Public hospitals and rehabilitation clinics buy this trainer by tender, for patients relearning to stand after a stroke, spinal injury or long illness. It is a mobile standing frame and balance trainer with an electric belt lift. One therapist brings a seated patient up from a wheelchair, supports feet, knees and pelvis, then lets the patient practise shifting weight against a gentle return force, with a table in front for the arms. Therapists change during the day, so every adjustment must work by hand. The lift must not run while the frame is free to sway.

The trainer stands indoors, is wiped down daily and moves between rooms. A clinic technician must reach fuse and electrical plugs by removing one cover. The maker is a small metalworking shop that cannot carry dedicated tools for metal parts.

| Need | Target or limit |
|---|---|
| Patient | 1,500 to 2,000 mm tall, up to 140 kg |
| Lift pull at the pelvis | 1,400 N |
| Sitting to standing | within 20 s |
| Sway | at least 10° every way; also a smaller range and a rigid state |
| Return force | adjustable; brings a 140 kg patient back upright |
| Table | level in the sway; 1,000 to 1,200 mm high, steps of 30 mm or less |
| Load on either hand support | 500 N down |
| Load on the table's far edge | 500 N down |
| Load at each knee | 550 N forward |
| Standing surface | at most 100 mm above the floor |
| Floor space, wheels turned any way | 1,450 x 900 mm |
| Mass | at most 95 kg |
| Stand-ups a day without a mains lead | 50 |
| Lowering after power loss | one person, within 2 minutes |
| Electrical safety | IEC 60601-1 |
| Volume | 300 a year |

**Design reasoning**

**From patient to load cases**

1. **The lift governs the structure.** The belt pulls a seated patient forward and up while feet and knees are held, so it need not hoist the full weight. The straps slope about 30°. Of 1,400 N, 1,400 × cos 30° = 1,212 N pulls the frame toward the patient: 606 N on each of two columns, at an upper pivot that stands 1,205 mm high at the top setting.

2. **The sway governs the base width.** With the centre of mass about 950 mm up, a 12° lean moves it 950 × sin 12° = 198 mm sideways. The castor stems stand 335 mm from the middle, or 305 mm at the wheels when these trail inward. At full sideways lean one castor carries about 100 kg. A rating of 100 kg would leave nothing over, so the castors are rated for 150 kg, which their 12 mm arms bear with about 150 MPa.

**Standing surface and base**

3. **The deck hangs between the castors.** A frame laid on castors 100 mm high would put the deck at 130 mm. Bent arms drop from the castors to 50 x 30 mm side rails instead, and the deck lies at 80 mm. A folded cross member, with a 6 mm seat under each column, joins the rails. The perforated aluminium foot plate spans 207 mm between tubular bearers. At 4 mm, one foot with 1,373 N, spread evenly along the span and over 200 mm of width, would give about 100 MPa between the holes, and all of it on the heel nearly 200 MPa, about the alloy's yield. The plate is therefore 8 mm thick, for 200 / (8 / 4)² = 50 MPa. Its bearers lie 4 mm lower than those of the 4 mm front plate, to leave no edge under the toes. It must pass a load test.

**Swaying without tipping the table**

4. **Two columns, one on each side.** A single column of the same tube would carry both shares. At the scale grooves that is 2 × 606 N × 843 mm / 2,980 mm³ = 343 MPa, against a yield of 355 MPa. Two columns see 171 MPa each and leave the middle free for the legs. They are 42 x 3 mm outside and 32 x 4 mm inside, in S355.

5. **A spatial parallelogram.** A table fixed to a leaning column would rise 680 × sin 12° = 141 mm from side to side. Here a yoke is pinned to both columns, the table's frame is hinged on the yoke, and a third, telescopic link stands 310 mm behind the left column. Link and columns all measure 830 mm between pivots and change in the same 25 mm steps. The straps press on the link with about 380 N, a 500 N edge load with 500 × 350 / 310 = 565 N and the table's weight with 127 N: some 1.1 kN, against rod ends rated at 12 kN.

**A joint that returns, locks and adjusts**

6. **Pivot and spring are separate.** A heavy coil that bends would be pivot and spring in one, but its centre would wander and upset the parallelogram. A cardan of two 42CrMo4 forks and a bronze cross fixes the pivot at 200 mm. Round it, a compression spring presses a hardened washer against the column's flange. The preload, about 315 N at 31 mm in two joints, gives way at about 20 N m.

7. **Firmness changes the second stage, not the preload.** More preload would make the first movement harder for weak patients. The main spring's seat stands on three soft springs until its tabs land on a stepped sleeve. A knob turns the sleeve to one of five settings. At 12° the firmest gives 5.4 kN × 40 mm × 2 = 430 N m and the softest 209 N m. The heaviest patient and the frame lean with an estimated 320 N m. A rubber ring stops the column.

8. **A cone locks the column.** A stepped acetal cone slides down into the housing's mouth; half lifted it leaves 6°, fully lifted 12°. It sits only 95 mm above the pivot, so it takes 606 × 1,005 / 95 = 6.4 kN, about 12 MPa over the 5.5 mm of depth that bear. In a 7° taper this load would push the cone up with 6.4 kN × tan 7° = 0.8 kN, so its seat is straight. The 0.4 mm of play that lets it drop in and its 0.3 mm on the column move the upper pivot (0.2 + 0.15) × 1,005 / 95 = 4 mm each way. One lever with three notches lifts both cones by cable, and springs close them if a cable fails.

**Raising the patient, and letting him down**

9. **A winder, not a spindle.** Standing up takes as much as 475 mm of strap, and I allow 600; a spindle drive of that stroke is longer than the table is deep. One shaft with two 40 mm drums keeps both straps equal. The outer layer lies at 26.5 mm: 1,400 × 0.0265 = 37 N m, against the 40 N m of the 24 V worm gearmotor. At 15 rpm the strap runs at least 34 mm/s.

10. **A worm that can be turned back.** A self-locking worm needs no brake, but on a dead drive the patient would come down only as fast as someone cranks. This 20:1 worm asks at most 37 / 20 = 1.9 N m even without friction. A brake of 2 N m would hold that with under a tenth to spare, too little for a person, so the spring-applied brake has 4 N m, from two discs, as motor and floor leave no room for a wider one. With the brake released by hand, a heavy patient sinks by himself, and a crank wheel lowers the others about 7.5 mm a turn. Brake lever and wheel take both hands on the side away from the patient, so a cord runs from the lever to a handle on his side. A clip and the cord's slack keep a knock from releasing the brake.

11. **A battery feeds it.** Up and down take 28 s at 6.2 A, or 0.05 Ah of the pack's 4 Ah. Switches on both housings allow the lift only when both cones are home.

**Holding knees, pelvis and hands**

12. **The knee bar pivots on both columns**, so it follows the sway. At its knob holes 550 N × 181 mm gives about 100 MPa in the 30 x 3 mm stainless tube. The pads adjust by 204 mm in height and 100 mm in depth.

13. **Handrails clamp to the inner tubes.** 500 N at the rail's very end, 425 mm from the holder, gives 136 MPa. A key stops them from swivelling. Hip pads close from 472 to 228 mm.

**Wires across moving joints**

14. Pull cables run in PTFE-lined conduits, in loops that stay slack at full height and sway. One squeeze lever draws all three height pins, and none can stay out. Gas springs of 55, 160 and 130 N balance the rising weight. Leads leave through glands in the winder's floor.

**How it is made at 300 a year**

- Base, carrier and winder frame: laser-cut sheet and sawn tube, folded and welded, then coated.
- Joint parts, bushes, collars and forks: turned, with slots milled and pin bores reamed in line.
- Clamps and holders: milled from flat bar, with 8.5 mm inside corners for the cutter.
- Table: routed plywood.
- Pads, boots and buffer rings: moulded. The belt's cloth is cut on a steel-rule die.
- Bought: castors, gearmotor, brake, battery, gas springs, plungers, rod ends, buckles, switches.

**Order of assembly and service**

1. Weld and coat the base; fit castors and plates.
2. Build each joint and column on the bench and bolt it down; the central M16 screw draws the main spring to its preload.
3. Fit the knee support.
4. Pin on the yoke; add carrier, winder, levers, table, cover and lowering cord.
5. Fit the link and turn its rod ends until the table lies level.
6. Add handrails, hip pads, straps and belt.
7. For service, four screws free the rear lid, which passes over the hand wheel and uncovers fuse and plugs.

**Check against the brief**

The release lever still needs a block against slack straps. The model that follows doesn't have it, and this holds up its release.

| Target | Verdict |
|---|---|
| Patient 1,500 to 2,000 mm, 140 kg | To be tested with users at both ends; at full sideways lean one castor carries about 100 of the 150 kg it is rated for |
| Pull 1,400 N | To be tested: 37 of 40 N m on the outermost layer leaves little for friction in the strap guides; if this takes more than 3 N m, the gearmotor must be stronger |
| Standing within 20 s | Met: 475 mm in 14 s |
| Sway | Met: 12°, 6° and locked |
| Return force | Not shown for the tallest: the firmest setting gives 188 against 162 N m at 6° and 430 against 320 N m at 12°, but at 2,000 mm the centre of mass lies about 1,100 mm up, which adds 140 × 9.81 × 0.15 × sin 6° = 22 N m and leaves only 4, so a stiffer main spring has to be worked out; on the others the springs alone do not bring the heaviest patient upright |
| Table | Met: level by geometry; 955 to 1,255 mm, steps of 25 |
| Hand support 500 N | Missed while the frame is unlocked and the straps are slack, for it tilts; locked, the rail is met, with 136 MPa against a yield of about 200, and the clamp ring to be tested |
| Table edge 500 N | Met for the rod ends: 1.1 of 12 kN; but the link stands 290 mm left of the middle, so a load there or at the right corner also twists the table's frame, to be worked out and tested |
| Knee 550 N | Met with the joints locked: 100 MPa in the bar, which yields at about 200; missed unlocked with slack straps, where 2 × 550 N × 0.435 m = 479 N m overcome the springs' 430, so the release lever's block must cover this too |
| Standing surface | Met: 82 mm at the edge trim |
| Floor space | Met upright: about 1,280 x 840 mm, castors outward and hip pads open; the castors reach 74 mm from their stems, where 900 / 2 − 335 = 115 mm are free; in full sway the table travels up to 209 mm each way |
| Mass | Estimated at 77 kg, perhaps 86 with all equipment; to be weighed |
| 50 stand-ups | Met with a new pack: about 63 on nine tenths of the charge, with brake and relays; worn to four fifths it gives just 50, and must be replaced before that |
| Lowering | Met by calculation: 63 turns, just over a minute |
| No lift while swaying | Met under power: lock switches in the relay circuit; the brake can still be released by hand in the sway, and a block for its lever has to be worked out |
| One cover to fuse and plugs | Met |
| Adjustment by hand | Met: knobs, levers, plungers and push-button pins |
| Daily wiping | Not shown: the winder is vented and IP20, and the plywood has no sealing coat in the model yet; both must be settled |
| Wheelchair approach | Not shown: rear castors turned inward leave 2 × (335 − 74) = 522 mm; the buyer must name the chairs' sizes |
| IEC 60601-1 | To be tested |
| 300 a year | Met: the cover ribs are milled from flat bar if no extruded section can be had from stock; moulds and cutting die serve soft parts only |

Still open: the three telescopes are not geared together, so the therapist holds the table level while setting its height, and each needs a scale to show that all stand on the same step. The crank still calls the therapist to the far side, so a test must show how light a patient sinks without it. One fault is not cured: leaning on one handrail, or pushing both knees forward, tilts an unlocked frame, so the release lever must stay blocked until the straps are taut. What feels the pull in both straps, and what bolts the lever, has to be worked out. A fall test must show that the straps catch the patient, for their 1,212 N × 1.005 m = 1,218 N m overcomes the springs' 430 and draws the frame up to 209 mm toward him before its stop holds. The cone's hold in its seat and its creep under load need a long test.

design.py (build123d, millimetres) builds the pieces and their assembly, and ends with product, the parts list, where each made piece names the folder of its shop programs. Its other words: bodies: what moves as one, the first standing still; joins: how the copies of a body hold; joints: a tree, each at 0 in the pose drawn; stops: copies that meet at the end of a range; loops: pins that close a linkage; couples: gears, screws, belts and cables; followers: pushed along until they touch; springs: their two ends; cables: drawn only; order: each copy with the way it comes from, and how far; show: about six seconds of the product at work; carries: the load of its use; yearly: how many are made in a year; spec: the ratings, loads, sizes and flows of such a product; drives: what moves each axis; tools: tool points with their payload. Part 1 of 5:

FILE: design.py
"""Dynamic standing frame and balance trainer with an electric belt lift.

The patient faces +y. Two telescopic columns stand on spring joints and carry a yoke, on which the table is hinged.
A levelling link, as long as the columns and parallel to them, keeps the table level while they sway.
"""

import math

from build123d import *


# ---- Base
BASE_TOP = 80
BASE_L = 1180
DECK_W = 620  # between the rails
RAIL_W, RAIL_H, RAIL_WALL, RAIL_L = 50, 30, 2, 880
RAIL_X, RAIL_Y = (DECK_W + RAIL_W) / 2, 30
RAIL_Z = BASE_TOP - RAIL_H / 2
MILL_R = 8.5  # inside corners of milled outlines
TUBE_R = 4  # corner of the rectangular tubes
RAIL_VENT = 6
ARM_T, ARM_R, ARM_RAMP, ARM_ANGLE, ARM_NOSE = 12, 30, 82, 45, 25
CASTOR_SPAN = BASE_L / 2 - ARM_NOSE
CASTOR_D, CASTOR_W, CASTOR_H, CASTOR_TRAIL = 75, 32, 100, 30
CASTOR_SWIVELS = (30, -15, 0, -75)
ARM_KNEE = CASTOR_SPAN - RAIL_L / 2 + RAIL_Z - CASTOR_H - ARM_T / 2 * (1 + math.sqrt(2))
CROSS_Y, CROSS_T = (-105, 55), 3
# Each column's seat fills the cross member from bend to bend, and is welded to it and to the rail
SEAT_L, SEAT_W, SEAT_T = 85, CROSS_Y[1] - CROSS_Y[0] - 4 * CROSS_T - 1, 6
PLATE_T, FOOT_PLATE_T = 4, 8
BEARER_W, BEARER_H = 30, 25
FOOT_PLATE_Y, FRONT_PLATE_Y = (-372, CROSS_Y[0]), (CROSS_Y[1], 325)
PLATE_SCREW_X = (-292, 0, 292)
RIVET_NUT_D, RIVET_NUT_HEAD, RIVET_NUT_L, RIVET_NUT_NECK = 6, 7, 10.5, 4.5
BEARER_Y = [y + way * BEARER_W / 2 for ends in (FOOT_PLATE_Y, FRONT_PLATE_Y) for y, way in zip(ends, (1, -1))]
BEARERS = [(y, BASE_TOP - t) for y, t in zip(BEARER_Y, (FOOT_PLATE_T, FOOT_PLATE_T, PLATE_T, PLATE_T))]  # middle and top of each
GRID_PITCH, GRID_COUNT, GRID_Y, GRID_D = 25, (23, 8), -237.5, 8.3
TRIM_H, TRIM_W, TRIM_T, TRIM_SCREW_X, TRIM_SCREW_Z = 30, 12, 2, 155, 62

# ---- Heel cups
CUP_X, CUP_Y = 5.5 * GRID_PITCH, -225
POST_X, POST_Y, POST_D, POST_H = 2.5 * GRID_PITCH, 3 * GRID_PITCH, 20, 46.5
CUP_T, CUP_H, CUP_END_H, CUP_LEG = 3, 52, 36, 85
POST_BORE = 10
PEG_D, PEG_L, PEG_HEAD, PEG_HEAD_H = 8, 54, 18, 10
FOOT_STRAP_W, FOOT_STRAP_T, FOOT_STRAP_TOP, FOOT_STRAP_R, FOOT_STRAP_OVER = 38, 2, 62, 8, 58
FOOT_STRAP_TAB, FOOT_STRAP_FLICK = 45, 20  # the end that the hand takes
FOOT_STRAP_SCREW, FOOT_STRAP_END = (44, 24), 18

# ---- Spring joints
COLUMN_X = 290
PIVOT_Z = 200
SWAY = 12
HOUSING_D, HOUSING_WALL, HOUSING_TOP, HOUSING_FLAT = 102, 4, 298, 50.4
HOUSING_BORE = HOUSING_D - 2 * HOUSING_WALL
NOTCH_W, NOTCH_H, NOTCH_R = 34, 17, 4.5
FOOT_H, FOOT_SOCKET = 30, 24
FOOT_TOP = BASE_TOP + FOOT_H
FOOT_SCREWS = [(36 * math.cos(math.radians(a)), 36 * math.sin(math.radians(a))) for a in (75, 140, -140, -75)]
PLUG_D, PLUG_HEAD, PLUG_PIN_D, PLUG_PIN_R, PLUG_PIN_L, PLUG_PIN_OUT = 40, 30, 5, 14, 14, 5
PLUG_Z, PLUG_SHOULDER = FOOT_TOP - FOOT_SOCKET, 44
# The cardan's forks are cut from plug and stem. Locked, at the rated lift and the greatest height, it takes 7 kN sideways.
CARDAN_D, CARDAN_FLOOR, CARDAN_EAR, CARDAN_TIP, CARDAN_ROOT_R, CARDAN_BLOCK = 48, 18, 20, 12, 2, 26
CARDAN_GAP = CARDAN_BLOCK + 0.2
PITCH_PIN, ROLL_PIN = (12, 45), (10, 18)  # across and long
# The main spring presses a hardened washer up against the stem's flange, which lies on it all round only when the column is upright.
# Its 690 N/mm stand on a seat, and the seat on three soft springs: 263 N/mm in series, until the seat's tabs land on the stiffness sleeve.
# At 6 and 12 degrees they push back with 88 and 209 N m on the sleeve's lowest step, and with 188 and 431 N m on its highest;
# the frame and a patient of 140 kg lean with 162 and 322 N m.
STEM_FLANGE_Z, STEM_FLANGE_D, STEM_FLANGE_T, STEM_FLAT_D, STEM_CROWN_R = 235, 69, 8, 62, 12
STEM_TOP, STEM_SEAT, STEM_PIN_Z = 335, 36.5, 255
THRUST_WASHER = (65, 90, 5.25)  # bore, across and thickness of an LS 6590
THRUST_CUP_Z = (161, 234)
GREASE_Z, GREASE_HEAD, GREASE_H, GREASE_THREAD = 220, 16, 7, 3.5
THRUST_TRAVEL = round(STEM_FLAT_D / 2 * math.sin(math.radians(SWAY)) + (STEM_FLANGE_Z + STEM_CROWN_R - PIVOT_Z) * (1 - math.cos(math.radians(SWAY))), 1)
SPRING_D, SPRING_WIRE, SPRING_L, SPRING_COILS, SPRING_FREE = 87, 15, 72, 2, 72.5
SPRING_PLAY = 2  # to its pocket, for the scatter of the coil
SOFT_D, SOFT_WIRE, SOFT_L, SOFT_COILS, SOFT_FREE = 20, 4, 33, 4.5, 33.7
SOFT_COUNT, SOFT_R, SOFT_PIN_D, SOFT_PIN_L, SOFT_PIN_DEEP = 3, 30.5, 10, 45, 9
SPRING_SEAT_Z, SPRING_SEAT_T, SPRING_SEAT_TAB = FOOT_TOP + SOFT_L, 8, 7
# The sleeve has five steps under each tab. Upright, it bears no load: its knob is slackened, moved along the housing's slot
# to one of five ticks, and screwed into the countersink there.
STEP_COUNT, STEP_ANGLE, STEP_RISE, STEP_W, STEP_PLAY, STEP_BORE = 5, 15, 1, 16, 0.2, 82
STEP_ANGLES = [(k - STEP_COUNT // 2) * STEP_ANGLE for k in range(STEP_COUNT)]
SOFT_TRAVEL = STEP_PLAY + (STEP_COUNT - 1) * STEP_RISE
STEP_KNOB_Z, STEP_SINK, STEP_KNOB_TURNS = FOOT_TOP + 14, 11, 2.5
STEP_SLOT = (HOUSING_BORE * math.sin(math.radians(STEP_ANGLES[-1])), 6.4)
TICK_Z, TICK_W, TICK_L, TICK_DEEP = STEP_KNOB_Z + 12, 2, 6, 0.9  # the longer the tick, the firmer the joint
SPRING_Z = SPRING_SEAT_Z + SPRING_SEAT_T
SPRING_TOP = SPRING_Z + SPRING_L
RIM_Z, RIM_H, RIM_SEAT = 262, 16, 95.5  # the rubber ring that stops the column at full sway
# The lock cone slides on the column. Down, it fills the housing's mouth; half lifted, its step leaves 6 degrees; it is drawn lifted.
# Its seat is straight, so that no load can push it up.
LOCK_TRAVEL, LOCK_DEEP, LOCK_PLAY = 24, 7, 0.4
CONE_Z = HOUSING_TOP - LOCK_DEEP + LOCK_TRAVEL
CONE_H, CONE_LEAD, CONE_BEAD_D, CONE_NECK_D = LOCK_DEEP, 1.5, 103, 98
CONE_STEP_D, CONE_STEP_H, CONE_NOSE_D, CONE_NOSE_H = 74.5, 8, 48, 22
BELL_Z, BELL_D, BELL_H, BELL_WALL, BELL_TIER_D, BELL_TIER_H, BELL_CHAMFER = 277, 150, 61, 4, 112, 14, 6  # boot and cone from outside
BELL_TOP = BELL_Z + BELL_H + BELL_TIER_H
BELL_GROOVES, BELL_GROOVE_W = (17, 31, 45), 4
LOCK_SWITCH_SIZE, LOCK_SWITCH_Z, LOCK_SWITCH_PITCH = (27, 16, 36), 230, 20
LOCK_PLUNGER_D, LOCK_PLUNGER_TRAVEL = 6, 4
LOCK_PLUNGER_X = (BELL_D - BELL_WALL) / 2 - HOUSING_FLAT  # under the boot's rim
LOCK_R, LOCK_ANGLE = 42, 45  # where the pull cable meets the cone
GUIDE_D, GUIDE_BORE, GUIDE_DEEP = 8, 3, 27
LUG_Z, LUG_W, LUG_L, LUG_H, LUG_SOCKET = 440, 14, 25, 24, 10
CONDUIT_D, WIRE_D = 5, 2  # the conduits are lined with PTFE
NIPPLE_D, NIPPLE_L, ADJUSTER_L, ADJUSTER_HEAD, ADJUSTER_SOCKET, ADJUSTER_OUT = 6, 5, 18, 9, 7, 6
LOCK_SPRING_D, LOCK_SPRING_WIRE, LOCK_SPRING_COILS, LOCK_SPRING_FREE = 11, 1, 24, 145

# ---- Columns, of cold-drawn precision tube EN 10305-1, whose bore holds 0.15 each way
COLUMN_D, COLUMN_WALL, COLUMN_TOP = 42, 3, 745
COLUMN_Z = STEM_FLANGE_Z + STEM_FLANGE_T
COLUMN_BORE = COLUMN_D - 2 * COLUMN_WALL
SCALE_Z, SCALE_PITCH, SCALE_COUNT, SCALE_W, SCALE_DEEP = 362, 10, 8, 1.5, 0.3
SLEEVE_D, SLEEVE_BORE, SLEEVE_Z = 48.3, COLUMN_D + 0.4, 445
COLLAR_D, COLLAR_Z, COLLAR_TOP = 58, 704, 777
# Two set screws in the collar carry the knee sleeve, and their dog points pass the twist of table and handrails into the column
COLLAR_SCREW_Z, COLLAR_SCREW_D, COLLAR_SCREW_L, DOG_D, DOG_L = 722, 8, 10, 5.5, 4
COLLAR_HOLE, DOG_HOLE = COLLAR_SCREW_D + 0.2, DOG_D + 0.2
BUSH_D, BUSH_FLANGE_T = STEM_SEAT - 0.1, 5  # both ends of the column are bored to one size
INNER_D, INNER_WALL, INNER_TOP = 32, 4, 1000
INNER_BORE = INNER_D - 2 * INNER_WALL
HEIGHT_RANGE = (-125, 175)
INDEX_Z, INDEX_PITCH, INDEX_PIN, INDEX_TRAVEL, INDEX_FLAT = 763.5, 25, 8, 8, 26.2
INDEX_FLAT_Z, INDEX_HOLE = INDEX_Z - 15, INDEX_PIN + 0.2
RISES = range(HEIGHT_RANGE[0], HEIGHT_RANGE[1] + 1, INDEX_PITCH)
PISTON_H, PISTON_SEAT, KEEPER_D, KEEPER_L = 25, 25, 3, 6  # two spring pins keep the piston in its tube
INNER_Z = STEM_TOP - HEIGHT_RANGE[0] + PISTON_H
BUSH_Z = INNER_Z + HEIGHT_RANGE[1]
FORK_D, FORK_H = 50, 42
FORK_SPIGOT, FORK_FLOOR, FORK_PIN_Z, FORK_PIN_D = 45, 8, 985, 6
PIVOT_D, BUSH_SEAT, BUSH_T = 10, 12, 1  # pins, shoulder screws and their flanged bushes
DOWEL_TIGHT = 0.02  # holes for m6 dowels are reamed so much under size
# A rubber boot hangs from the carrier round fork and yoke. The fork's underside is a ball about the pivot, so that no gap opens past 7 at full sway
FORK_BALL_R, HEAD_BOOT_PLAY, HEAD_BOOT_WALL, HEAD_BOOT_BORE, HEAD_BOOT_MOUTH, HEAD_BOOT_FLANGE, HEAD_BOOT_NOTCH = 35, 0.5, 2, 62, 49, 72, 37
# What rises weighs 53 N on the left column, 160 N on the right one and 127 N on the link. Each gas spring is charged to suit, so that the freed table floats level.
GAS_D, GAS_ROD_D, GAS_BODY_L, GAS_ROD_L = 18, 8, 440, 395
GAS_L = INNER_TOP - FORK_SPIGOT - STEM_TOP

# ---- Knee support
KNEE_Z, KNEE_CLAMP_D, KNEE_CLAMP_H, KNEE_BOSS_W, KNEE_BOSS_X, KNEE_BOSS_Y = 601, 60, 36, 22, 36, 44
KNEE_PIVOT_D = 16
KNEE_RANGE = (LUG_Z + LUG_H + KNEE_CLAMP_H / 2 - KNEE_Z, COLLAR_Z - KNEE_CLAMP_H / 2 - KNEE_Z)
BAR_D, BAR_WALL, BAR_OVER = 30, 3, 18  # knee bar and handrails
KNEE_BAR_Y = KNEE_BOSS_Y + BAR_D / 2 + 0.1
BAR_END_L, BAR_END_HEAD = 34, 4
KNEE_X, PAD_Z = 109, 550
BRACKET_Y, BRACKET_W, BRACKET_H, BRACKET_T, BRACKET_LEG, BRACKET_SPLAY = -16, 202, 60, 4, 134, 10
BLOCK_W, BLOCK_R, BLOCK_GUIDE, BLOCK_UNDER = 30, 23, 60, 20
# The pads slide toward the patient, from 250 to 150 ahead of the heels
KNEE_ARM_W, KNEE_ARM_L, KNEE_ARM_PLAY, KNEE_DEPTH, KNEE_DEPTH_PITCH = 20, 175, 0.5, 100, 20
KNEE_STOP = BLOCK_GUIDE + KNEE_DEPTH + FORK_PIN_D / 2
KNEE_HOLE_PITCH, KNEE_HOLE_D = 20, 8.2
PAD_W, PAD_H, PAD_T, PAD_R, PAD_EDGE = 88, 168, 28, 22, 10
PAD_PLATE_W, PAD_PLATE_H, PAD_PLATE_T, PAD_SCREW_X = 68, 140, 6, 24
WING_OUT = 92  # from the bracket's back to the middle of a side pad
DRAFT = 2

# ---- Handrails and hip pads
HANDRAIL_Z, HANDRAIL_Y = 908, (-535, -38)
HOLDER_W, HOLDER_H, HOLDER_Y, HOLDER_SOCKET_H = 44, 44, (-110, 46), 40
HOLDER_Z = COLLAR_TOP - HEIGHT_RANGE[0]  # underside of the clamp ring
HANDRAIL_RANGE = (COLLAR_TOP - HOLDER_Z, INNER_TOP - HOLDER_Z - HOLDER_H)
HOLDER_SLIT, HOLDER_LEVER_Y, HOLDER_SCREW_Y, HOLDER_PIN_Y, HOLDER_PLAY = 2, 32, -76, -54, 0.2
RAIL_KEY_W, RAIL_KEY_L, RAIL_KEY_R, RAIL_KEY_ANGLE = 6, 40, 14, 45  # keeps the handrail from swivelling on the column
HIP_Y, HIP_Z, HIP_LOBE = -55, 872, 20
# The pads open to 472 for the lift, and close on the standing patient, down to 228. They slope like the loaded straps, and stay under them
HIP_ARM_D, HIP_ARM_L, HIP_FLAT, HIP_RANGE = 16, 157, 2, (-52, 70)
HIP_BACK_X, HIP_PAD_W, HIP_PAD_H, HIP_PAD_OFF, HIP_PAD_DROP = 212, 120, 52, 38, 4
HIP_PLATE_T = 4
HIP_FLAT_AT, HIP_FLAT_L = COLUMN_X - HIP_BACK_X + sum(HIP_RANGE) / 2, HIP_RANGE[1] - HIP_RANGE[0] + 8
SENSOR_Y, SENSOR_PITCH = -24, 28

# ---- Yoke and table
YOKE_Z, YOKE_W, YOKE_L = 1030, 30, 638
FORK_GAP = YOKE_W + 2 * BUSH_T + 0.4
CARRIER_Z, CARRIER_T, CARRIER_Y, CARRIER_W, CARRIER_NOTCH = 1052, 3, (-55, 335), 668, ((255, 25), (185, 80))
CARRIER_WINDOWS, CARRIER_WINDOW_Y = ((40, 180), (216, 292)), (126, 294)
# Washers locate the left trunnion; the right one floats 2.5 each way on its shoulder screw, for the scatter of the welded frame
TRUNNION_T, TRUNNION_R, TRUNNION_FLOAT, TRUNNION_SHOULDER = 6, 18, 2.5, 12
TRUNNION_X = YOKE_L / 2 + TRUNNION_FLOAT + BUSH_T
WING_T, WING_H = 4, (60, 36)  # from each cheek to its trunnion lug
BEAM_W, BEAM_H, BEAM_Y = BEARER_H, BEARER_W, FRONT_PLATE_Y[1]  # the far face of the rear beam stands over that of the last bearer
TABLE_Z = CARRIER_Z + CARRIER_T
TABLE_W, TABLE_Y, TABLE_T, TABLE_R, TABLE_EDGE = 680, (-150, 350), 25, 30, 5
TABLE_TOP = TABLE_Z + TABLE_T
TABLE_SCREWS = [(s * x, y) for x, y in ((308, -40), (308, 65), (308, 285), (52, 112)) for s in (-1, 1)]
INSERT_HOLE, RECESS_L, RECESS_DEEP = (9.5, 15), 80, 5  # in the underside
CUTOUT_X, CUTOUT_Y, CUTOUT_R = 199, -72, 70
CUSHION_W, CUSHION_UP, CUSHION_DOWN, CUSHION_R, CUSHION_TIP, CUSHION_VENT = 50, 21, 42, 19, 22, 6

# ---- Levelling link; it stands behind the left column
LINK_X, LINK_L = -COLUMN_X, YOKE_Z - PIVOT_Z
LINK_LUG_Z = BASE_TOP - PLATE_T - BEARER_H
LINK_LUG_W, LINK_LUG_T, LINK_LUG_R, LINK_LUG_L = 36, 8, 14, (CARRIER_Z - LINK_LUG_Z - LINK_L) / 2
# With a spacer on each side of the ball, the eye tilts 18 degrees; the columns reach 13 as the rubber rim gives.
ROD_END_BALL, ROD_END_W, ROD_END_EYE, ROD_END_EYE_W, ROD_END_L, ROD_END_THREAD = 19, 14, 28, 9, 48, 29  # ball and stud as ISO 12240-4, M10
LINK_SPACER, LINK_NECK = 8, 30
LINK_Y, LINK_Z = BEAM_Y - LINK_SPACER - ROD_END_W / 2, LINK_LUG_Z + LINK_LUG_L
LINK_TUBE, LINK_SLIDE = (32, 3, 550), (25.4, 2.5, 470)  # across, wall, length
LINK_PLUG_L = (LINK_L - GAS_L) / 2 - LINK_NECK  # a gas spring like the columns' stands between the plugs
LINK_SHOULDERS, LINK_PINS = (5, 45), (35, 53)  # along the plug, for the outer and the inner tube
LINK_INDEX_Z, LINK_BOSS_W, LINK_BOSS_L = 690, 24, 11
LINK_TUBE_Z = LINK_Z + LINK_NECK + LINK_SHOULDERS[0]
LINK_SLIDE_Z = LINK_Z + LINK_L - LINK_NECK - LINK_SHOULDERS[1] - LINK_SLIDE[2]

# ---- Release lever, 8 to 1
LEVER_AT, LEVER_T, LEVER_SWING = (215, 925), 8, 54
LEVER_BORE, LEVER_SHOULDER, LEVER_WASHER = PIVOT_D + 0.05, 10, (10.5, 18, 1.6)  # the shoulder leaves room for the scatter of plate and washer
LEVER_OUTLINE = [(-12, -36), (10, -36), (56, 14), (56, 40), (-12, 40)]
LEVER_HANDLE, LEVER_DETENT = (28, 0), (45, 60)  # radius and angle from upright, in the middle notch
LEVER_TAIL = (LOCK_TRAVEL / 2 / math.sin(math.radians(LEVER_SWING / 2)), 180)
HANDLE_X, HANDLE_D, HANDLE_L, HANDLE_R, HANDLE_THREAD = -240, 12, 184, 18, 20
HANDLE_SLOT = (172, 16)
ANCHOR_Y, ANCHOR_Z, ANCHOR_SIZE, ANCHOR_UNDER, ANCHOR_WIRE, ANCHOR_SCREWS = 140, 900, (20, 16, 40), 9, (14, 3.5), (12, 25)
EYE_D, EYE_SEAT, EYE_T, EYE_L = 17, 10, 3, 26  # swaged on the wires
# Only the collar of the emergency stop is sunk: latched, its whole head stands 7 above the table.
STOP_AT, STOP_WELL = (-225, 55), (32, 8)
STOP_PANEL, STOP_RECESS, STOP_WINDOW = 6, 46, (33, 42)  # the wood that its nut clamps, and the room for its contacts

# ---- Height release, under the table's left edge
# One squeeze lever draws the plungers of both columns and of the link through pull cables. None can be parked: all spring back when it is let go.
SQUEEZE_AT, SQUEEZE_SIZE, SQUEEZE_SWING, SQUEEZE_PIN = (245, 1000), (17, 115, 10), 15, 5
SQUEEZE_CASE, SQUEEZE_BACK, SQUEEZE_UNDER, SQUEEZE_MOUTH = (24, 50, 84), 10, 38, (-20, 8)
SQUEEZE_SCREWS, SQUEEZE_WIRES = ((-31, 37), (1, 37)), (-6.5, 6.5, 0)
SQUEEZE_ARM = INDEX_TRAVEL / math.sin(math.radians(SQUEEZE_SWING))

# ---- Belt lift
COVER_T = 2
BOX_X, BOX_Y, BOX_Z = 198, (90, BEAM_Y + COVER_T), 908
CHEEK_T, CHEEK_Y, CHEEK_Z, FRAME_T, WASHER_T = 3, 30, 902, 3, 2
LEVER_X = -BOX_X - CHEEK_T - LEVER_SHOULDER - 0.1  # outer face
FRONT_SCREWS = [(s * x, z) for x, z in ((119, 993), (119, 932), (185, 1013)) for s in (-1, 1)]
RIB_X, RIB_W, RIB_T, RIB_BEAD, RIB_L, RIB_SCREW_X, RIB_SCREW_Z = 85, 48, 3, 14, 140, 17.5, (977, 1008)
RIB_SCREWS = [(s * RIB_X + e * RIB_SCREW_X, z) for s in (-1, 1) for e in (-1, 1) for z in RIB_SCREW_Z]
REAR_BAR_W, REAR_BAR_L, REAR_SCREW_X, FLOOR_SCREW_X = 12, 70, 140, 165
REAR_BAR_Y = BEAM_Y - REAR_BAR_W / 2
REAR_SCREW_Z = (BOX_Z + COVER_T + REAR_BAR_W / 2, CARRIER_Z - BEAM_H / 2)
SHAFT_Y, SHAFT_Z, SHAFT_D, SHAFT_L, JOURNAL_D, JOURNAL_L = 160, 975, 17, 394, 15, 10
KEY_W, KEY_L, KEY_DEEP = 5, 40, 3
KEYWAY_TOP = SHAFT_D / 2 + KEY_W - KEY_DEEP + 0.3  # in the hubs, from the axis
DRUM_X, DRUM_D, DRUM_W, DRUM_FLANGE_D, DRUM_FLANGE_T = 155, 40, 52, 66, 4
BEARING_D, BEARING_W = 32, 9  # 6002
CAP_D, CAP_L, CAP_FLANGE_D, CAP_FLANGE_T, CAP_SCREW_R = 40, 15, 62, 4, 25
CAP_SEAT_DEEP = BEARING_W + 1.5  # 0.5 is left behind each bearing for the scatter of the welded frame
GEARBOX_W, GEARBOX_R, MOTOR_D, MOTOR_L, MOTOR_UP = 50, 43, 60, 90, 42
GEARBOX_SCREWS = [(x, y) for x in (-16, 16) for y in (-30, 30)]
WORM_RATIO, WORM_DOWN, WORM_D, WORM_FLAT, WORM_SNOUT, WORM_FLANGE_T = 20, 28, 10, 1, (28, 50), 8
WORM_WHEEL, WORM_THREAD = (39.8, 16), (16, 12)
# The two-start worm does not lock itself. The rated load turns it back with 1 N m, and a spring-applied brake of 4 N m on its shaft holds the patient.
BRAKE_D, BRAKE_L, BRAKE_SCREW_R, BRAKE_HUB, BRAKE_DISC = 64, 42, 27, 18, (44, (4, 9), (12, 17))  # two discs
BRAKE_PIVOT, BRAKE_STIRRUP, BRAKE_LEVER_L, BRAKE_GRIP, BRAKE_SWING, BRAKE_SLOT = 30, (3, 8), 90, (12, 30), 8, (26, 14)
BRAKE_LEVER_Y = SHAFT_Y + WORM_SNOUT[1] + BRAKE_PIVOT
# Without power, one hand holds the brake's lever and the other cranks: 7.5 mm a turn, 56 turns from standing to the seat.
# The motor then works on the board's resistor, so that the rated patient sinks by himself, and no faster than 20 mm/s.
WHEEL_D, WHEEL_L, WHEEL_Y, WHEEL_HUB = 125, 24, BEAM_Y + 1, (26, 18)
CRANK_R, CRANK_D, CRANK_L, CRANK_PIN = 48, 18, 70, 4
WINDOW_Z, WINDOW_SIZE = 985, (60, 16)
STRAP_GUIDE, STRAP_SLOT, STRAP_SLOT_EDGE, STRAP_GUIDE_SCREW = (62, 46, 10), (53, 6), 3, 16  # the slot keeps fingers out
GUIDE_SCREWS = [(s * DRUM_X, WINDOW_Z + e * STRAP_GUIDE_SCREW) for s in (-1, 1) for e in (-1, 1)]
GUARD_Y, GUARD_W, GUARD_H, GUARD_T = 198, 85, 139, 1.5  # keeps slack webbing from the leads
ROD_D, ROD_Y, ROD_Z = 16, 45, 890
BATTERY_AT, BATTERY_HOLES = (156, 257), [(x, y) for x in (-28, 28) for y in (-40, 40)]
BOARD_AT, BOARD_SIZE, BOARD_T, BOARD_LIFT = (-122, 258), (124, 100), 1.6, 8
BOARD_HOLES = [(x, y) for x in (-57, 57) for y in (-45, 45)]
BOARD_PLUGS = {"battery": (-42, 41), "stop": (-8, 41), "motor": (18, 41), "end switches": (38, 41),
               "hand switch": (55, 27), "left lock": (55, 11), "right lock": (55, 0), "sensor": (55, -14), "data": (55, -30), "brake": (45, -36)}
GLAND_X, GLAND_Y = {"stop": -45, "hand switch": -22, "data": 22, "right lock": 45, "left lock": 68, "sensor": 91}, 290
CHARGE_AT = (85, 235)
VENT_W, VENT_L, VENT_PITCH, VENT_COUNT = 4, 40, 10, 8
SWITCH_X = -120
LOWER_X, LOWER_SIZE = 40, (70, 20, 24)  # handle of the cord that releases the brake from the patient's side

# ---- Straps and pelvic belt
STRAP_W, STRAP_T = 50, 3
# The strap's sewn loop and its pin lie in a groove, under the barrel's face, and the dead turns take nine tenths of the pull off them.
# The layers wind up from a radius of 21.8 to 26.5, where the rated 1400 N ask 37 N m
STRAP_PIN_R, STRAP_GROOVE_W, STRAP_GROOVE_FLOOR, DEAD_TURNS = 15.5, 10, 10.5, 1.5
STRAP_HANG_X, STRAP_HANG_Y, STRAP_HANG_Z = COLUMN_X + (HOLDER_W + STRAP_W) / 2, -95, 915
STRAP_END_X, STRAP_END_Z = 347, 329
# The straps are parked over the rail holders, let right out in their tongues: 925 from guide to lock bar. In use they run straight from the drums to the belt,
# which is 950 long with its buckles and tongues. Their tails are pulled through the tongues until the belt is snug on the seated patient: a loop of 1970,
# with 510 of each strap. Standing at the cushion he needs 1140 (1020 if slim, 1310 if stout), for which the winder draws in 415 (475, 330) of its 600.
LIFT_TRAVEL, LIFT_STANDING, LIFT_SLOPE = 600, 415, 30
STRAP_RATE = math.radians(DRUM_D + STRAP_T) / 2  # mm a degree
BELT_Y, BELT_Z, BELT_T, BELT_R = -410, 835, 5, 14
BELT_OUTLINE = [(105, 0), (105, -110), (80, -230), (72, -350)]
BELT_HANDLE, BELT_EYE_D = [(28, 24), (28, -75), (105, -75), (105, 0), (92, 60), (42, 122)], 36
# One webbing runs along the middle of the belt from buckle to buckle. Each end goes round the bar of its buckle and is box-stitched back.
WEBBING_T, WEBBING_L, WEBBING_LAP, WEBBING_LOOP_R, WEBBING_CLOSE = 2, 345, 80, 3, 20
BAR_H, BAR_SLOT = 7, (STRAP_W + 2, 6)  # of the steel in buckles and tongues
RING_X, RING_Z, RING_D, RING_BORE, RING_SHANK_W, RING_SHANK_L, RING_T = -326, 361, 64, 34, 28, 112, 3
RING_STRAP_W, RING_STRAP_T, RING_STRAP_L, RING_STRAP_LAP, RING_LOOP_R = 15, 2, 330, 50, 2
RING_JOG, RING_JOG_Z, RING_JOG_ANGLE = 11, 60, 20  # it hangs over the buckle
TONGUE_W, TONGUE_L, TONGUE_T, TONGUE_HEAD, GRIP_W, GRIP_H, GRIP_T = 30, 48, 3, 62, 66, 10, 12
LOCK_BAR_D, STRAP_TAIL = 8, 60  # the strap's pull draws the tongue's sliding bar onto the tail, and so locks it
LOCK_BAR_SLOT = LOCK_BAR_D + 2 * STRAP_T + 1
BUCKLE_W, BUCKLE_L, BUCKLE_T = 68, 70, 20

# ---- Bought parts
CAP_HEAD = {3: (5.5, 3, 2.5), 4: (7, 4, 3), 5: (8.5, 5, 4), 6: (10, 6, 5), 8: (13, 8, 6), 10: (16, 10, 8), 12: (18, 12, 10), 16: (24, 16, 14)}  # across, high, socket
BUTTON_HEAD = {3: (5.7, 1.65, 2), 4: (7.6, 2.2, 2.5), 5: (9.5, 2.75, 3), 6: (10.5, 3.3, 4), 8: (14, 4.4, 5)}
CASTOR_HEAD, CASTOR_CUP, CASTOR_T, CASTOR_HUB, CASTOR_AXLE, CASTOR_RIM, CASTOR_REACH = 44, 5, 2.5, 36, 8, 54, 72
STAR_KNOB, KNOB_STUD = {6: (32, 21, 12, 10), 8: (40, 26, 14, 13)}, 16  # across, high, hub across, hub high
SEAT_NUT_AF, SEAT_NUT_H, SEAT_NUT_TIP = 10, 9, 7
SHOULDER_SCREW = {10: (16, 7, 5, 8, 13, 6.25, 2.8), 16: (24, 11, 8, 12, 18, 9.5, 3.7)}  # head, socket, thread and its relief
INDEX_THREAD, INDEX_AF, INDEX_HEX, INDEX_KNOB, INDEX_KNOB_H = 9, 19, 16, 31, 29
INDEX_BARREL = (13, 36)  # of the plungers that a cable draws
CLAMP_L, CLAMP_HUB, CLAMP_SEAT, CLAMP_HUB_H, CLAMP_H, CLAMP_STUD = 63, 18.5, 6, 26, 39, 40
BALL_D, BALL_H, BALL_THREAD = 50, 46, 21
DETENT_L, DETENT_BALL, DETENT_STROKE, DETENT_GAP = 24, 10, 3.5, 1.5
LOCK_PIN_GRIP, LOCK_PIN_HANDLE, LOCK_PIN_HANDLE_H = 55, 22, 15
STOP_COLLAR, STOP_COLLAR_H, STOP_HEAD, STOP_HEAD_H, STOP_RISE, STOP_TRAVEL, STOP_NECK, STOP_DEEP = 29.5, 11, 30, 19, 39, 5, 13, 47
BATTERY_SIZE = (72, 96, 45)
CHARGE_FRONT, CHARGE_BACK, CHARGE_PINS = 9.5, 10, 5.4  # GX12
SENSOR_SIZE, SWITCH_SIZE = (20, 38, 12), (38, 20, 86)
DATA_PLUG_AT, DATA_PLUG_D, DATA_PLUG_L = (-194, -100, 160), 12.5, 43

SIDES = (-1, 1)
X, Y, Z = Vector(1, 0, 0), Vector(0, 1, 0), Vector(0, 0, 1)
UP, DOWN = (Align.CENTER, Align.CENTER, Align.MIN), (Align.CENTER, Align.CENTER, Align.MAX)
PITCH = {3: 0.5, 4: 0.7, 5: 0.8, 6: 1, 8: 1.25, 10: 1.5, 12: 1.75, 16: 2}
CLEAR = {3: 3.4, 4: 4.5, 5: 5.5, 6: 6.6, 8: 9, 10: 11, 12: 13.5, 16: 17.5}
TAP_DRILL = {3: 2.5, 4: 3.3, 5: 4.2, 6: 5, 8: 6.8, 10: 8.5, 12: 10.2, 16: 14}


# ---- Features that many pieces share

def facing(point, way, x_dir=None):
    """A place at point whose z looks along way."""
    return Location(Plane(point, x_dir=x_dir, z_dir=way))


def polar(radius, angle):
    """A point at an angle from upright, leaning toward the first axis."""
    return radius * math.sin(math.radians(angle)), radius * math.cos(math.radians(angle))


def round_bar(d, z0, z1, mode=Mode.ADD):
    with Locations((0, 0, z0)):
        Cylinder(d / 2, z1 - z0, align=UP, mode=mode)


def drill(d, depth, *places):
    """Holes that go in against the z of each place."""
    with Locations(*places):
        Cylinder(d / 2, depth, align=DOWN, mode=Mode.SUBTRACT)


def tap(d, depth, *places):
    """Blind threads, each with its pilot hole two pitches deeper."""
    drill(d, depth, *places)
    drill(TAP_DRILL[d], depth + 2 * PITCH[d], *places)


def socket(d, depth, *places):
    """Blind holes that end in the point of a 118 degree drill."""
    drill(d, depth, *places)
    with Locations(*places):
        with Locations((0, 0, -depth)):
            Cone(0, d / 2, d / 2 / math.tan(math.radians(59)), align=DOWN, mode=Mode.SUBTRACT)


def countersink(d, depth, *places):
    """Seats for ISO 10642 screws."""
    with Locations(*places):
        CounterSinkHole(CLEAR[d] / 2, 1.12 * d + 0.05, depth, 90)


def circles(part, *rims):
    """The round edges of a turned piece, each given by its diameter and height."""
    return [e for e in part.edges().filter_by(GeomType.CIRCLE)
            if any(abs(2 * e.radius - d) < 0.01 and (e.arc_center - Z * z).length < 0.01 for d, z in rims)]


def bent_section(points, t, r):
    """The section of a sheet t thick whose middle follows points, with bends of inside radius r."""
    corners = [Vector(p) for p in points]
    runs = [(b - a).normalized() for a, b in zip(corners, corners[1:])]
    turns = list(zip(runs[:1] + runs, runs + runs[-1:]))
    across = [Z.cross(a + b) * (t / 2 / (1 + a.dot(b))) for a, b in turns]
    with BuildSketch() as section:
        with BuildLine():
            for side in SIDES:
                radii = [r if side * a.cross(b).Z > 0 else r + t for a, b in turns[1:-1]]
                FilletPolyline([p + side * n for p, n in zip(corners, across)], radius=radii)
            for end in (0, -1):
                Line(corners[end] - across[end], corners[end] + across[end])
        make_face()
    return section.sketch


def box_tube(w, h, wall):
    with BuildSketch() as section:
        RectangleRounded(w, h, TUBE_R)
        RectangleRounded(w - 2 * wall, h - 2 * wall, TUBE_R - wall, mode=Mode.SUBTRACT)
    return section.sketch


def plain_tube(d, wall, length):
    with BuildPart() as tube:
        Cylinder(d / 2, length, align=UP)
        Hole(d / 2 - wall)
    return tube.part


def foam_pad(w, h, r, plate_w, plate_h, plate_t):
    """A pad of integral-skin foam, with the room for its back plate."""
    with BuildPart() as pad:
        with BuildSketch():
            RectangleRounded(w, h, r)
        extrude(amount=PAD_T, taper=DRAFT)
        fillet(pad.edges().group_by(Axis.Z)[-1], PAD_EDGE)
        with BuildSketch():
            RectangleRounded(plate_w, plate_h, r - PAD_EDGE)
        extrude(amount=plate_t, mode=Mode.SUBTRACT)
    return pad.part


# ---- Base

def make_side_rail():
    with BuildPart() as rail:
        extrude(Plane.XZ * box_tube(RAIL_W, RAIL_H, RAIL_WALL), amount=RAIL_L / 2 + RAIL_H, both=True)
        for end in SIDES:
            split(bisect_by=Plane((0, end * RAIL_L / 2, 0), z_dir=(0, -end, 1)))
        drill(RAIL_VENT, 2 * RAIL_WALL, facing((0, 0, -RAIL_H / 2), -Z))
    return rail.part


def make_castor_arm():
    knee = Vector(ARM_KNEE, ARM_T / 2)
    line = [(-ARM_NOSE, ARM_T / 2), knee, knee + Vector(polar(ARM_RAMP, 90 + ARM_ANGLE))]
    with BuildPart() as arm:
        extrude(Plane.YZ * bent_section(line, ARM_T, ARM_R - ARM_T / 2), amount=RAIL_W / 2, both=True)
        drill(12, ARM_T, (0, 0, ARM_T))  # M12 for the castor's stem
    return arm.part


def make_cross_member():
    near, far = CROSS_Y[0] + CROSS_T / 2, CROSS_Y[1] - CROSS_T / 2
    line = [(near, -RAIL_H), (near, -CROSS_T / 2), (far, -CROSS_T / 2), (far, -RAIL_H)]
    with BuildPart() as member:
        extrude(Plane.YZ * bent_section(line, CROSS_T, CROSS_T), amount=DECK_W / 2, both=True)
        drill(CLEAR[10], CROSS_T, *[(s * (COLUMN_X + x), y, 0) for s in SIDES for x, y in FOOT_SCREWS])
        drill(CLEAR[16], CROSS_T, *[(s * COLUMN_X, 0, 0) for s in SIDES])
    return member.part


def make_column_seat():
    with BuildPart() as seat:
        with BuildSketch():
            with Locations(((DECK_W - SEAT_L) / 2 - COLUMN_X, sum(CROSS_Y) / 2)):
                RectangleRounded(SEAT_L, SEAT_W, 4)
        extrude(amount=SEAT_T)
        drill(CLEAR[10], SEAT_T, *[(x, y, SEAT_T) for x, y in FOOT_SCREWS])
        drill(CLEAR[16], SEAT_T, (0, 0, SEAT_T))
    return seat.part


def make_bearer():
    with BuildPart() as bearer:
        extrude(Plane.YZ * box_tube(BEARER_W, BEARER_H, RAIL_WALL), amount=DECK_W / 2, both=True)
        low = TRIM_SCREW_Z - (BASE_TOP - FOOT_PLATE_T - BEARER_H / 2)
        with Locations(*[(x, 0, BEARER_H / 2) for x in PLATE_SCREW_X], *[facing((s * TRIM_SCREW_X, -BEARER_W / 2, low), -Y) for s in SIDES]):
            CounterSinkHole(RIVET_NUT_D / 2, RIVET_NUT_HEAD / 2, 2 * RAIL_WALL, 90)
    return bearer.part


def tread_plate(ends, t):
    length = ends[1] - ends[0]
    with BuildPart() as plate:
        with BuildSketch():
            RectangleRounded(DECK_W - 1, length - 1, 2)
        extrude(amount=t)
        countersink(4, t, *[(x, s * (length - BEARER_W) / 2, t) for x in PLATE_SCREW_X for s in SIDES])
    return plate.part


def make_foot_plate():
    with BuildPart() as plate:
        add(tread_plate(FOOT_PLATE_Y, FOOT_PLATE_T))
        with BuildSketch():
            with Locations((0, GRID_Y - sum(FOOT_PLATE_Y) / 2)):
                with GridLocations(GRID_PITCH, GRID_PITCH, *GRID_COUNT):
                    Circle(GRID_D / 2)
        extrude(amount=FOOT_PLATE_T, mode=Mode.SUBTRACT)
    return plate.part


def make_front_plate():
    return tread_plate(FRONT_PLATE_Y, PLATE_T)


def make_edge_trim():
    with BuildPart() as trim:
        with BuildSketch(Plane.YZ):
            Rectangle(TRIM_W, TRIM_T, align=(Align.MIN, Align.MAX))
            Rectangle(TRIM_T, TRIM_H, align=(Align.MIN, Align.MAX))
        extrude(amount=(DECK_W - 1) / 2, both=True)
        drill(CLEAR[4], TRIM_T, *[facing((s * TRIM_SCREW_X, 0, TRIM_SCREW_Z - BASE_TOP - TRIM_T), -Y) for s in SIDES])
    return trim.part


def make_heel_band():
    inner = POST_X + POST_D / 2
    with BuildPart() as band:
        with BuildSketch():
            Circle(inner + CUP_T)
            Circle(inner, mode=Mode.SUBTRACT)
            split(bisect_by=Plane.XZ)
        extrude(amount=CUP_H)
        with BuildSketch(Plane.YZ.offset(inner), Plane.YZ.offset(-inner - CUP_T)) as leg:
            Polygon((0, 0), (CUP_LEG, 0), (CUP_LEG, CUP_END_H), (POST_D, CUP_H), (0, CUP_H), align=None)
            fillet(leg.vertices().group_by(Axis.X)[-1].sort_by(Axis.Y)[-1], 8)
        extrude(amount=CUP_T)
        drill(5, CUP_T, *[facing((s * (inner + CUP_T), *FOOT_STRAP_SCREW), s * X) for s in SIDES])
    return band.part


def make_heel_post():
    with BuildPart() as post:
        Cylinder(POST_D / 2, POST_H, align=UP)
        Hole(POST_BORE / 2)
    return post.part


def make_heel_peg():
    with BuildPart() as peg:
        round_bar(PEG_HEAD, 0, PEG_HEAD_H)
        round_bar(POST_BORE - 0.3, -POST_H, 0)
        round_bar(PEG_D, -PEG_L, 0)
        chamfer(circles(peg, (PEG_HEAD, PEG_HEAD_H)), 4)
        chamfer(circles(peg, (PEG_D, -PEG_L)), 1)
    return peg.part


def instep_strap(*over):
    """Screwed to the outside of the heel band, from where it rises to the first of the points in over."""
    x, screw = POST_X + POST_D / 2 + CUP_T + FOOT_STRAP_T / 2, FOOT_STRAP_SCREW[1]
    line = [(x, screw - FOOT_STRAP_END), (x, over[0][1]), *over]
    with BuildPart() as strap:
        extrude(Plane.XZ * bent_section(line, FOOT_STRAP_T, FOOT_STRAP_R), amount=FOOT_STRAP_W / 2, both=True)
        drill(CLEAR[5], FOOT_STRAP_T, facing((x + FOOT_STRAP_T / 2, 0, screw), X))
    return strap.part


def make_foot_strap():
    z, (run, rise) = FOOT_STRAP_TOP + FOOT_STRAP_T / 2, polar(FOOT_STRAP_TAB, 90 - FOOT_STRAP_FLICK)
    return instep_strap((run - FOOT_STRAP_OVER, z), (-FOOT_STRAP_OVER, z + rise))


def make_hook_strap():
    return instep_strap((-FOOT_STRAP_OVER, FOOT_STRAP_TOP - FOOT_STRAP_T / 2))


# ---- Spring joint

def make_joint_foot():
    d = HOUSING_BORE - 0.2
    with BuildPart() as foot:
        round_bar(d, 0, FOOT_H)
        drill(PLUG_D, FOOT_SOCKET, (0, 0, FOOT_H))
        drill(CLEAR[16], FOOT_H, (0, 0, FOOT_H))
        chamfer(circles(foot, (d, FOOT_H), (PLUG_D, FOOT_H)), 0.8)
        chamfer(circles(foot, (d, 0)), 3)  # takes the weld, which is dressed flush
        drill(10, FOOT_H, *[(x, y, FOOT_H) for x, y in FOOT_SCREWS])
        drill(PLUG_PIN_D + 0.1, FOOT_H, (PLUG_PIN_R, 0, FOOT_H))
        with PolarLocations(SOFT_R, SOFT_COUNT):
            socket(SOFT_PIN_D, SOFT_PIN_DEEP, (0, 0, FOOT_H))
    return foot.part


def cardan_fork(length):
    """A round head with two ears on the x axis, which point up. Origin at the pivot."""
    depth = 2 * CARDAN_FLOOR
    with BuildPart() as fork:
        round_bar(CARDAN_D, -length, CARDAN_TIP)
        chamfer(circles(fork, (CARDAN_D, CARDAN_TIP)), 0.8)
        with BuildSketch(Plane.XZ):
            RectangleRounded(CARDAN_GAP, depth, CARDAN_ROOT_R)
        extrude(amount=CARDAN_D, both=True, mode=Mode.SUBTRACT)
        with BuildSketch(Plane.YZ):
            with Locations(*[(s * (CARDAN_EAR + CARDAN_D) / 2, 0) for s in SIDES]):
                RectangleRounded(CARDAN_D, depth, CARDAN_ROOT_R)
        extrude(amount=CARDAN_D, both=True, mode=Mode.SUBTRACT)
    return fork.part


def make_spring_plug():
    """Origin at the pivot."""
    d, low = PLUG_D - 0.06, PLUG_Z - PIVOT_Z
    with BuildPart() as plug:
        add(cardan_fork(PLUG_HEAD))
        round_bar(d, low, -PLUG_HEAD)
        round_bar(PLUG_SHOULDER, SPRING_Z - PIVOT_Z, -PLUG_HEAD)  # the soft springs hold the seat up against it
        with Locations((0, 0, -PLUG_HEAD)):
            Cone(PLUG_SHOULDER / 2, CARDAN_D / 2, (CARDAN_D - PLUG_SHOULDER) / 2, align=DOWN)
        chamfer(circles(plug, (d, low)), 0.8)
        drill(PITCH_PIN[0] - DOWEL_TIGHT, CARDAN_D, facing((CARDAN_D / 2, 0, 0), X))
        tap(16, 29, facing((0, 0, low), -Z))
        drill(PLUG_PIN_D - DOWEL_TIGHT, PLUG_PIN_L - PLUG_PIN_OUT + 1, facing((PLUG_PIN_R, 0, low), -Z))
    return plug.part


def make_cardan_cross():
    with BuildPart() as cross:
        Box(CARDAN_BLOCK, CARDAN_BLOCK, CARDAN_EAR)
        drill(PITCH_PIN[0] + 0.05, CARDAN_BLOCK, facing(X * CARDAN_BLOCK / 2, X))
        drill(ROLL_PIN[0] + 0.05, CARDAN_BLOCK, facing(Y * CARDAN_BLOCK / 2, Y))
    return cross.part


def make_column_stem():
    """Origin at the pivot. The rim of the flange is crowned where it rolls on the thrust washer."""
    under, over, top, spigot = STEM_FLANGE_Z - PIVOT_Z, COLUMN_Z - PIVOT_Z, STEM_TOP - PIVOT_Z, STEM_SEAT - 0.06
    with BuildPart() as stem:
        with BuildSketch(Plane.XZ):
            with BuildLine():
                sweep_angle = math.degrees(math.asin((STEM_FLANGE_D - STEM_FLAT_D) / 2 / STEM_CROWN_R))
                crown = CenterArc((STEM_FLAT_D / 2, under + STEM_CROWN_R), STEM_CROWN_R, -90, sweep_angle)
                Polyline(crown @ 1, (STEM_FLANGE_D / 2, over), (0, over), (0, under), crown @ 0)
            make_face()
        revolve(axis=Axis.Z)
        add(facing((0, 0, 0), -Z, Y) * cardan_fork(under))
        round_bar(spigot, over, top)
        chamfer(circles(stem, (spigot, top), (STEM_FLANGE_D, over)), 0.8)
        fillet(circles(stem, (CARDAN_D, under)), CARDAN_ROOT_R)
        drill(ROLL_PIN[0] - DOWEL_TIGHT, CARDAN_D, facing((0, CARDAN_D / 2, 0), Y))
        tap(8, 13, (0, 0, top))
        drill(FORK_PIN_D, COLUMN_D, facing((COLUMN_D / 2, 0, STEM_PIN_Z - PIVOT_Z), X))
    return stem.part


def make_main_spring():
    return plain_tube(SPRING_D, SPRING_WIRE, SPRING_L)


def make_thrust_cup():
    """Origin on the end of the spring."""
    (bore, across, t), (low, high) = THRUST_WASHER, [z - SPRING_TOP for z in THRUST_CUP_Z]
    d, pocket = HOUSING_BORE - 0.4, SPRING_D + SPRING_PLAY
    with BuildPart() as cup:
        round_bar(d, low, high)
        Hole(bore / 2)
        round_bar(pocket, low, 0, Mode.SUBTRACT)
        round_bar(across + 0.2, STEM_FLANGE_Z - t - SPRING_TOP, high, Mode.SUBTRACT)
        chamfer(circles(cup, (d, low), (pocket, low)), 0.5)
        chamfer(circles(cup, (d, high), (across + 0.2, high)), 0.4)
    return cup.part


def make_soft_spring():
    return plain_tube(SOFT_D, SOFT_WIRE, SOFT_L)


def make_spring_seat():
    """It slides on the pins of the soft springs, which keep its tabs over the sleeve's steps."""
    with BuildPart() as seat:
        with BuildSketch() as outline:
            Circle((STEP_BORE - 1.5) / 2)
            with PolarLocations(0, SOFT_COUNT, 90):
                Rectangle(HOUSING_BORE / 2 - 0.5, SPRING_SEAT_TAB, align=(Align.MIN, Align.CENTER))
            fillet(outline.vertices().filter_by(lambda v: abs(v.Y) > 1), 1)
            Circle((PLUG_D + 0.6) / 2, mode=Mode.SUBTRACT)
            with PolarLocations(SOFT_R, SOFT_COUNT):
                Circle(CLEAR[SOFT_PIN_D] / 2, mode=Mode.SUBTRACT)
        extrude(amount=SPRING_SEAT_T / 2, both=True)
    return seat.part


def sleeve_steps():
    """The foot of each riser: x runs outward along it, and the step lies toward y."""
    return [Rot(Z=90 + 360 * tab / SOFT_COUNT + STEP_ANGLES[k] - STEP_ANGLE / 2) * Pos(Z=SOFT_L - STEP_PLAY - k * STEP_RISE)
            for k in range(1, STEP_COUNT) for tab in range(SOFT_COUNT)]


def make_stiffness_sleeve():
    """Origin on the joint foot; y points to the knob."""
    d, top = HOUSING_BORE - 0.2, SOFT_L - STEP_PLAY
    with BuildPart() as sleeve:
        round_bar(d, 0, top)
        Hole(STEP_BORE / 2)
        chamfer(circles(sleeve, (d, 0)), 1)
        with Locations(*sleeve_steps()):
            Box(d, STEP_W, top, align=Align.MIN, mode=Mode.SUBTRACT)
        drill(6, d / 2, facing((0, d / 2, STEP_KNOB_Z - FOOT_TOP), Y))
    return sleeve.part


def setting_places(z):
    """On the far side of the housing, from the softest setting to the firmest; z looks outward."""
    return [Rot(Z=angle) * facing((0, HOUSING_D / 2, z - BASE_TOP), Y) for angle in STEP_ANGLES]

def make_spring_housing():
    top = HOUSING_TOP - BASE_TOP
    settings, switch = setting_places(STEP_KNOB_Z), facing((-HOUSING_FLAT, 0, LOCK_SWITCH_Z - BASE_TOP), -X, Z)
    with BuildPart() as housing:
        add(plain_tube(HOUSING_D, HOUSING_WALL, top))
        drill(RIM_SEAT, HOUSING_TOP - RIM_Z, (0, 0, top))  # for the buffer rim and, above it, the lock cone
        with BuildSketch(Plane.XZ):
            RectangleRounded(NOTCH_W, 2 * NOTCH_H, NOTCH_R)
        extrude(amount=HOUSING_D, mode=Mode.SUBTRACT)
        with Locations(*settings):
            CounterSinkHole(CLEAR[6] / 2, STEP_SINK / 2, 2 * HOUSING_WALL, 90)
        with BuildSketch(Plane.XZ):
            with Locations((0, STEP_KNOB_Z - BASE_TOP)):
                SlotCenterToCenter(*STEP_SLOT)
        extrude(amount=-HOUSING_D, mode=Mode.SUBTRACT)
        for k, place in enumerate(setting_places(TICK_Z), 1):
            with BuildSketch(Plane(place.position + Z * (k * TICK_L / 2), Z, Y)):
                SlotCenterToCenter(k * TICK_L, TICK_W)
            extrude(amount=TICK_DEEP, both=True, mode=Mode.SUBTRACT)
        drill(8, 2 * HOUSING_WALL, facing((0, HOUSING_D / 2, GREASE_Z - BASE_TOP), Y))  # M8 x 1
        with Locations(switch):
            Box(LOCK_SWITCH_SIZE[2] + 1, HOUSING_D, HOUSING_WALL, align=UP, mode=Mode.SUBTRACT)
        drill(3, 2 * HOUSING_WALL, *[switch * Pos(X=s * LOCK_SWITCH_PITCH / 2) for s in SIDES])
    return housing.part


def make_buffer_rim():
    """The leaning column lies along the whole height of its bore."""
    lean = math.radians(SWAY)
    low, high = [(z - PIVOT_Z) * math.tan(lean) + COLUMN_D / 2 / math.cos(lean) for z in (RIM_Z, RIM_Z + RIM_H)]
    with BuildPart() as rim:
        round_bar(RIM_SEAT - 0.1, 0, RIM_H)
        Cone(low, high, RIM_H, align=UP, mode=Mode.SUBTRACT)
    return rim.part


def make_lock_cone():
    """Origin at the lower end of its seat."""
    tier, top, bore, small = BELL_Z + BELL_H - CONE_Z, BELL_TOP - CONE_Z, COLUMN_D + 0.3, RIM_SEAT - LOCK_PLAY
    with BuildPart() as cone:
        round_bar(small, 0, CONE_H)
        round_bar(CONE_BEAD_D, CONE_H, tier - BELL_WALL)
        round_bar(CONE_NECK_D, tier - BELL_WALL, tier)
        round_bar(BELL_TIER_D, tier, top)
        round_bar(CONE_STEP_D, -CONE_STEP_H, 0)
        round_bar(CONE_NOSE_D, -CONE_NOSE_H, 0)
        Hole(bore / 2)
        chamfer(circles(cone, (BELL_TIER_D, top)), BELL_CHAMFER)
        chamfer(circles(cone, (small, 0), (CONE_STEP_D, -CONE_STEP_H), (CONE_BEAD_D, CONE_H)), CONE_LEAD)
        chamfer(circles(cone, (bore, top), (bore, -CONE_NOSE_H), (CONE_NOSE_D, -CONE_NOSE_H)), 0.8)
        socket(GUIDE_D + 0.5, GUIDE_DEEP, (0, LOCK_R, top))
        socket(NIPPLE_D + 0.1, NIPPLE_L, facing((0, LOCK_R, 0), -Z))
        drill(GUIDE_BORE, top, (0, LOCK_R, top))
    return cone.part


def make_joint_boot():
    mouth, roof, lead = BELL_D / 2 - BELL_WALL, BELL_H - BELL_WALL, BELL_CHAMFER / 2
    inner = mouth - roof * math.tan(math.radians(DRAFT / 2))
    with BuildPart() as boot:
        round_bar(BELL_D, 0, BELL_H)
        chamfer(circles(boot, (BELL_D, BELL_H)), BELL_CHAMFER)
        Hole(CONE_NECK_D / 2)
        with BuildSketch(Plane.XZ):
            Polygon((0, 0), (mouth, 0), (inner, roof - lead), (inner - lead, roof), (0, roof), align=None)
            with Locations(*[(BELL_D / 2, z + BELL_GROOVE_W / 2) for z in BELL_GROOVES]):
                Circle(BELL_GROOVE_W / 2)
        revolve(axis=Axis.Z, mode=Mode.SUBTRACT)
    return boot.part


def make_lock_spring():
    return plain_tube(LOCK_SPRING_D, LOCK_SPRING_WIRE, LUG_Z - BELL_TOP)


def make_wire_guide():
    return plain_tube(GUIDE_D, (GUIDE_D - GUIDE_BORE) / 2, LUG_Z + LUG_SOCKET - BELL_TOP + GUIDE_DEEP)


def make_cable_lug():
    y = LOCK_R - SLEEVE_D / 2 - LUG_L / 2
    with BuildPart() as lug:
        Box(LUG_W, LUG_L, LUG_H, align=UP)
        socket(GUIDE_D + 0.1, LUG_SOCKET, facing((0, y, 0), -Z))
        drill(6, LUG_H, (0, y, LUG_H))  # M6 for the cable adjuster
    return lug.part


# ---- Column

def make_column_tube():
    with BuildPart() as tube:
        add(plain_tube(COLUMN_D, COLUMN_WALL, COLUMN_TOP - COLUMN_Z))
        with BuildSketch(*[Plane.XY.offset(SCALE_Z - COLUMN_Z + k * SCALE_PITCH) for k in range(SCALE_COUNT)]):
            Circle(COLUMN_D / 2)
            Circle(COLUMN_D / 2 - SCALE_DEEP, mode=Mode.SUBTRACT)
        extrude(amount=SCALE_W, mode=Mode.SUBTRACT)
        drill(STEM_SEAT, STEM_TOP - COLUMN_Z + 1, facing((0, 0, 0), -Z))
        drill(STEM_SEAT, COLUMN_TOP - BUSH_Z + 1, (0, 0, COLUMN_TOP - COLUMN_Z))
        drill(FORK_PIN_D, COLUMN_D, facing((COLUMN_D / 2, 0, STEM_PIN_Z - COLUMN_Z), X))
        drill(DOG_HOLE, COLUMN_D, facing((COLUMN_D / 2, 0, COLLAR_SCREW_Z - COLUMN_Z), X))
    return tube.part


def make_knee_sleeve():
    with BuildPart() as sleeve:
        add(plain_tube(SLEEVE_D, (SLEEVE_D - SLEEVE_BORE) / 2, COLUMN_TOP - SLEEVE_Z))
        drill(COLLAR_HOLE, SLEEVE_D, facing((SLEEVE_D / 2, 0, COLLAR_SCREW_Z - SLEEVE_Z), X))
    return sleeve.part


def make_guide_bush():
    d, bore, length = BUSH_D, INNER_D + 0.25, COLUMN_TOP - BUSH_Z
    with BuildPart() as bush:
        round_bar(48, 0, BUSH_FLANGE_T)
        round_bar(d, -length, 0)
        Hole(bore / 2)
        chamfer(circles(bush, (d, -length), (bore, -length)), 0.4)
    return bush.part


def make_column_collar():
    h, seat, bore = COLLAR_TOP - COLLAR_Z, SLEEVE_D + 0.2, INNER_D + 0.7
    with BuildPart() as collar:
        round_bar(COLLAR_D, 0, h)
        Hole(bore / 2)
        drill(seat, COLUMN_TOP + BUSH_FLANGE_T - COLLAR_Z, facing((0, 0, 0), -Z))
        chamfer(circles(collar, (COLLAR_D, h)), 2)
        chamfer(circles(collar, (COLLAR_D, 0), (seat, 0)), 0.8)
        drill(COLLAR_SCREW_D, COLLAR_D, facing((COLLAR_D / 2, 0, COLLAR_SCREW_Z - COLLAR_Z), X))
        with Locations((0, INDEX_FLAT, INDEX_FLAT_Z - COLLAR_Z)):
            Box(COLLAR_D, COLLAR_D, h, align=(Align.CENTER, Align.MIN, Align.MIN), mode=Mode.SUBTRACT)
        drill(16, COLLAR_D / 2, facing((0, COLLAR_D / 2, INDEX_Z - COLLAR_Z), Y))  # M16 x 1.5
    return collar.part


def rail_keyway():
    """The outline of the inner tube's keyway, on its floor. It runs out at the top."""
    low, high = COLLAR_TOP - INNER_Z, INNER_TOP - INNER_Z + RAIL_KEY_W
    with BuildSketch(Plane.YZ.offset(RAIL_KEY_R - 0.1)) as keyway:
        with Locations((0, (low + high) / 2)):
            SlotCenterToCenter(high - low, RAIL_KEY_W + 0.1, rotation=90)
    return keyway.sketch
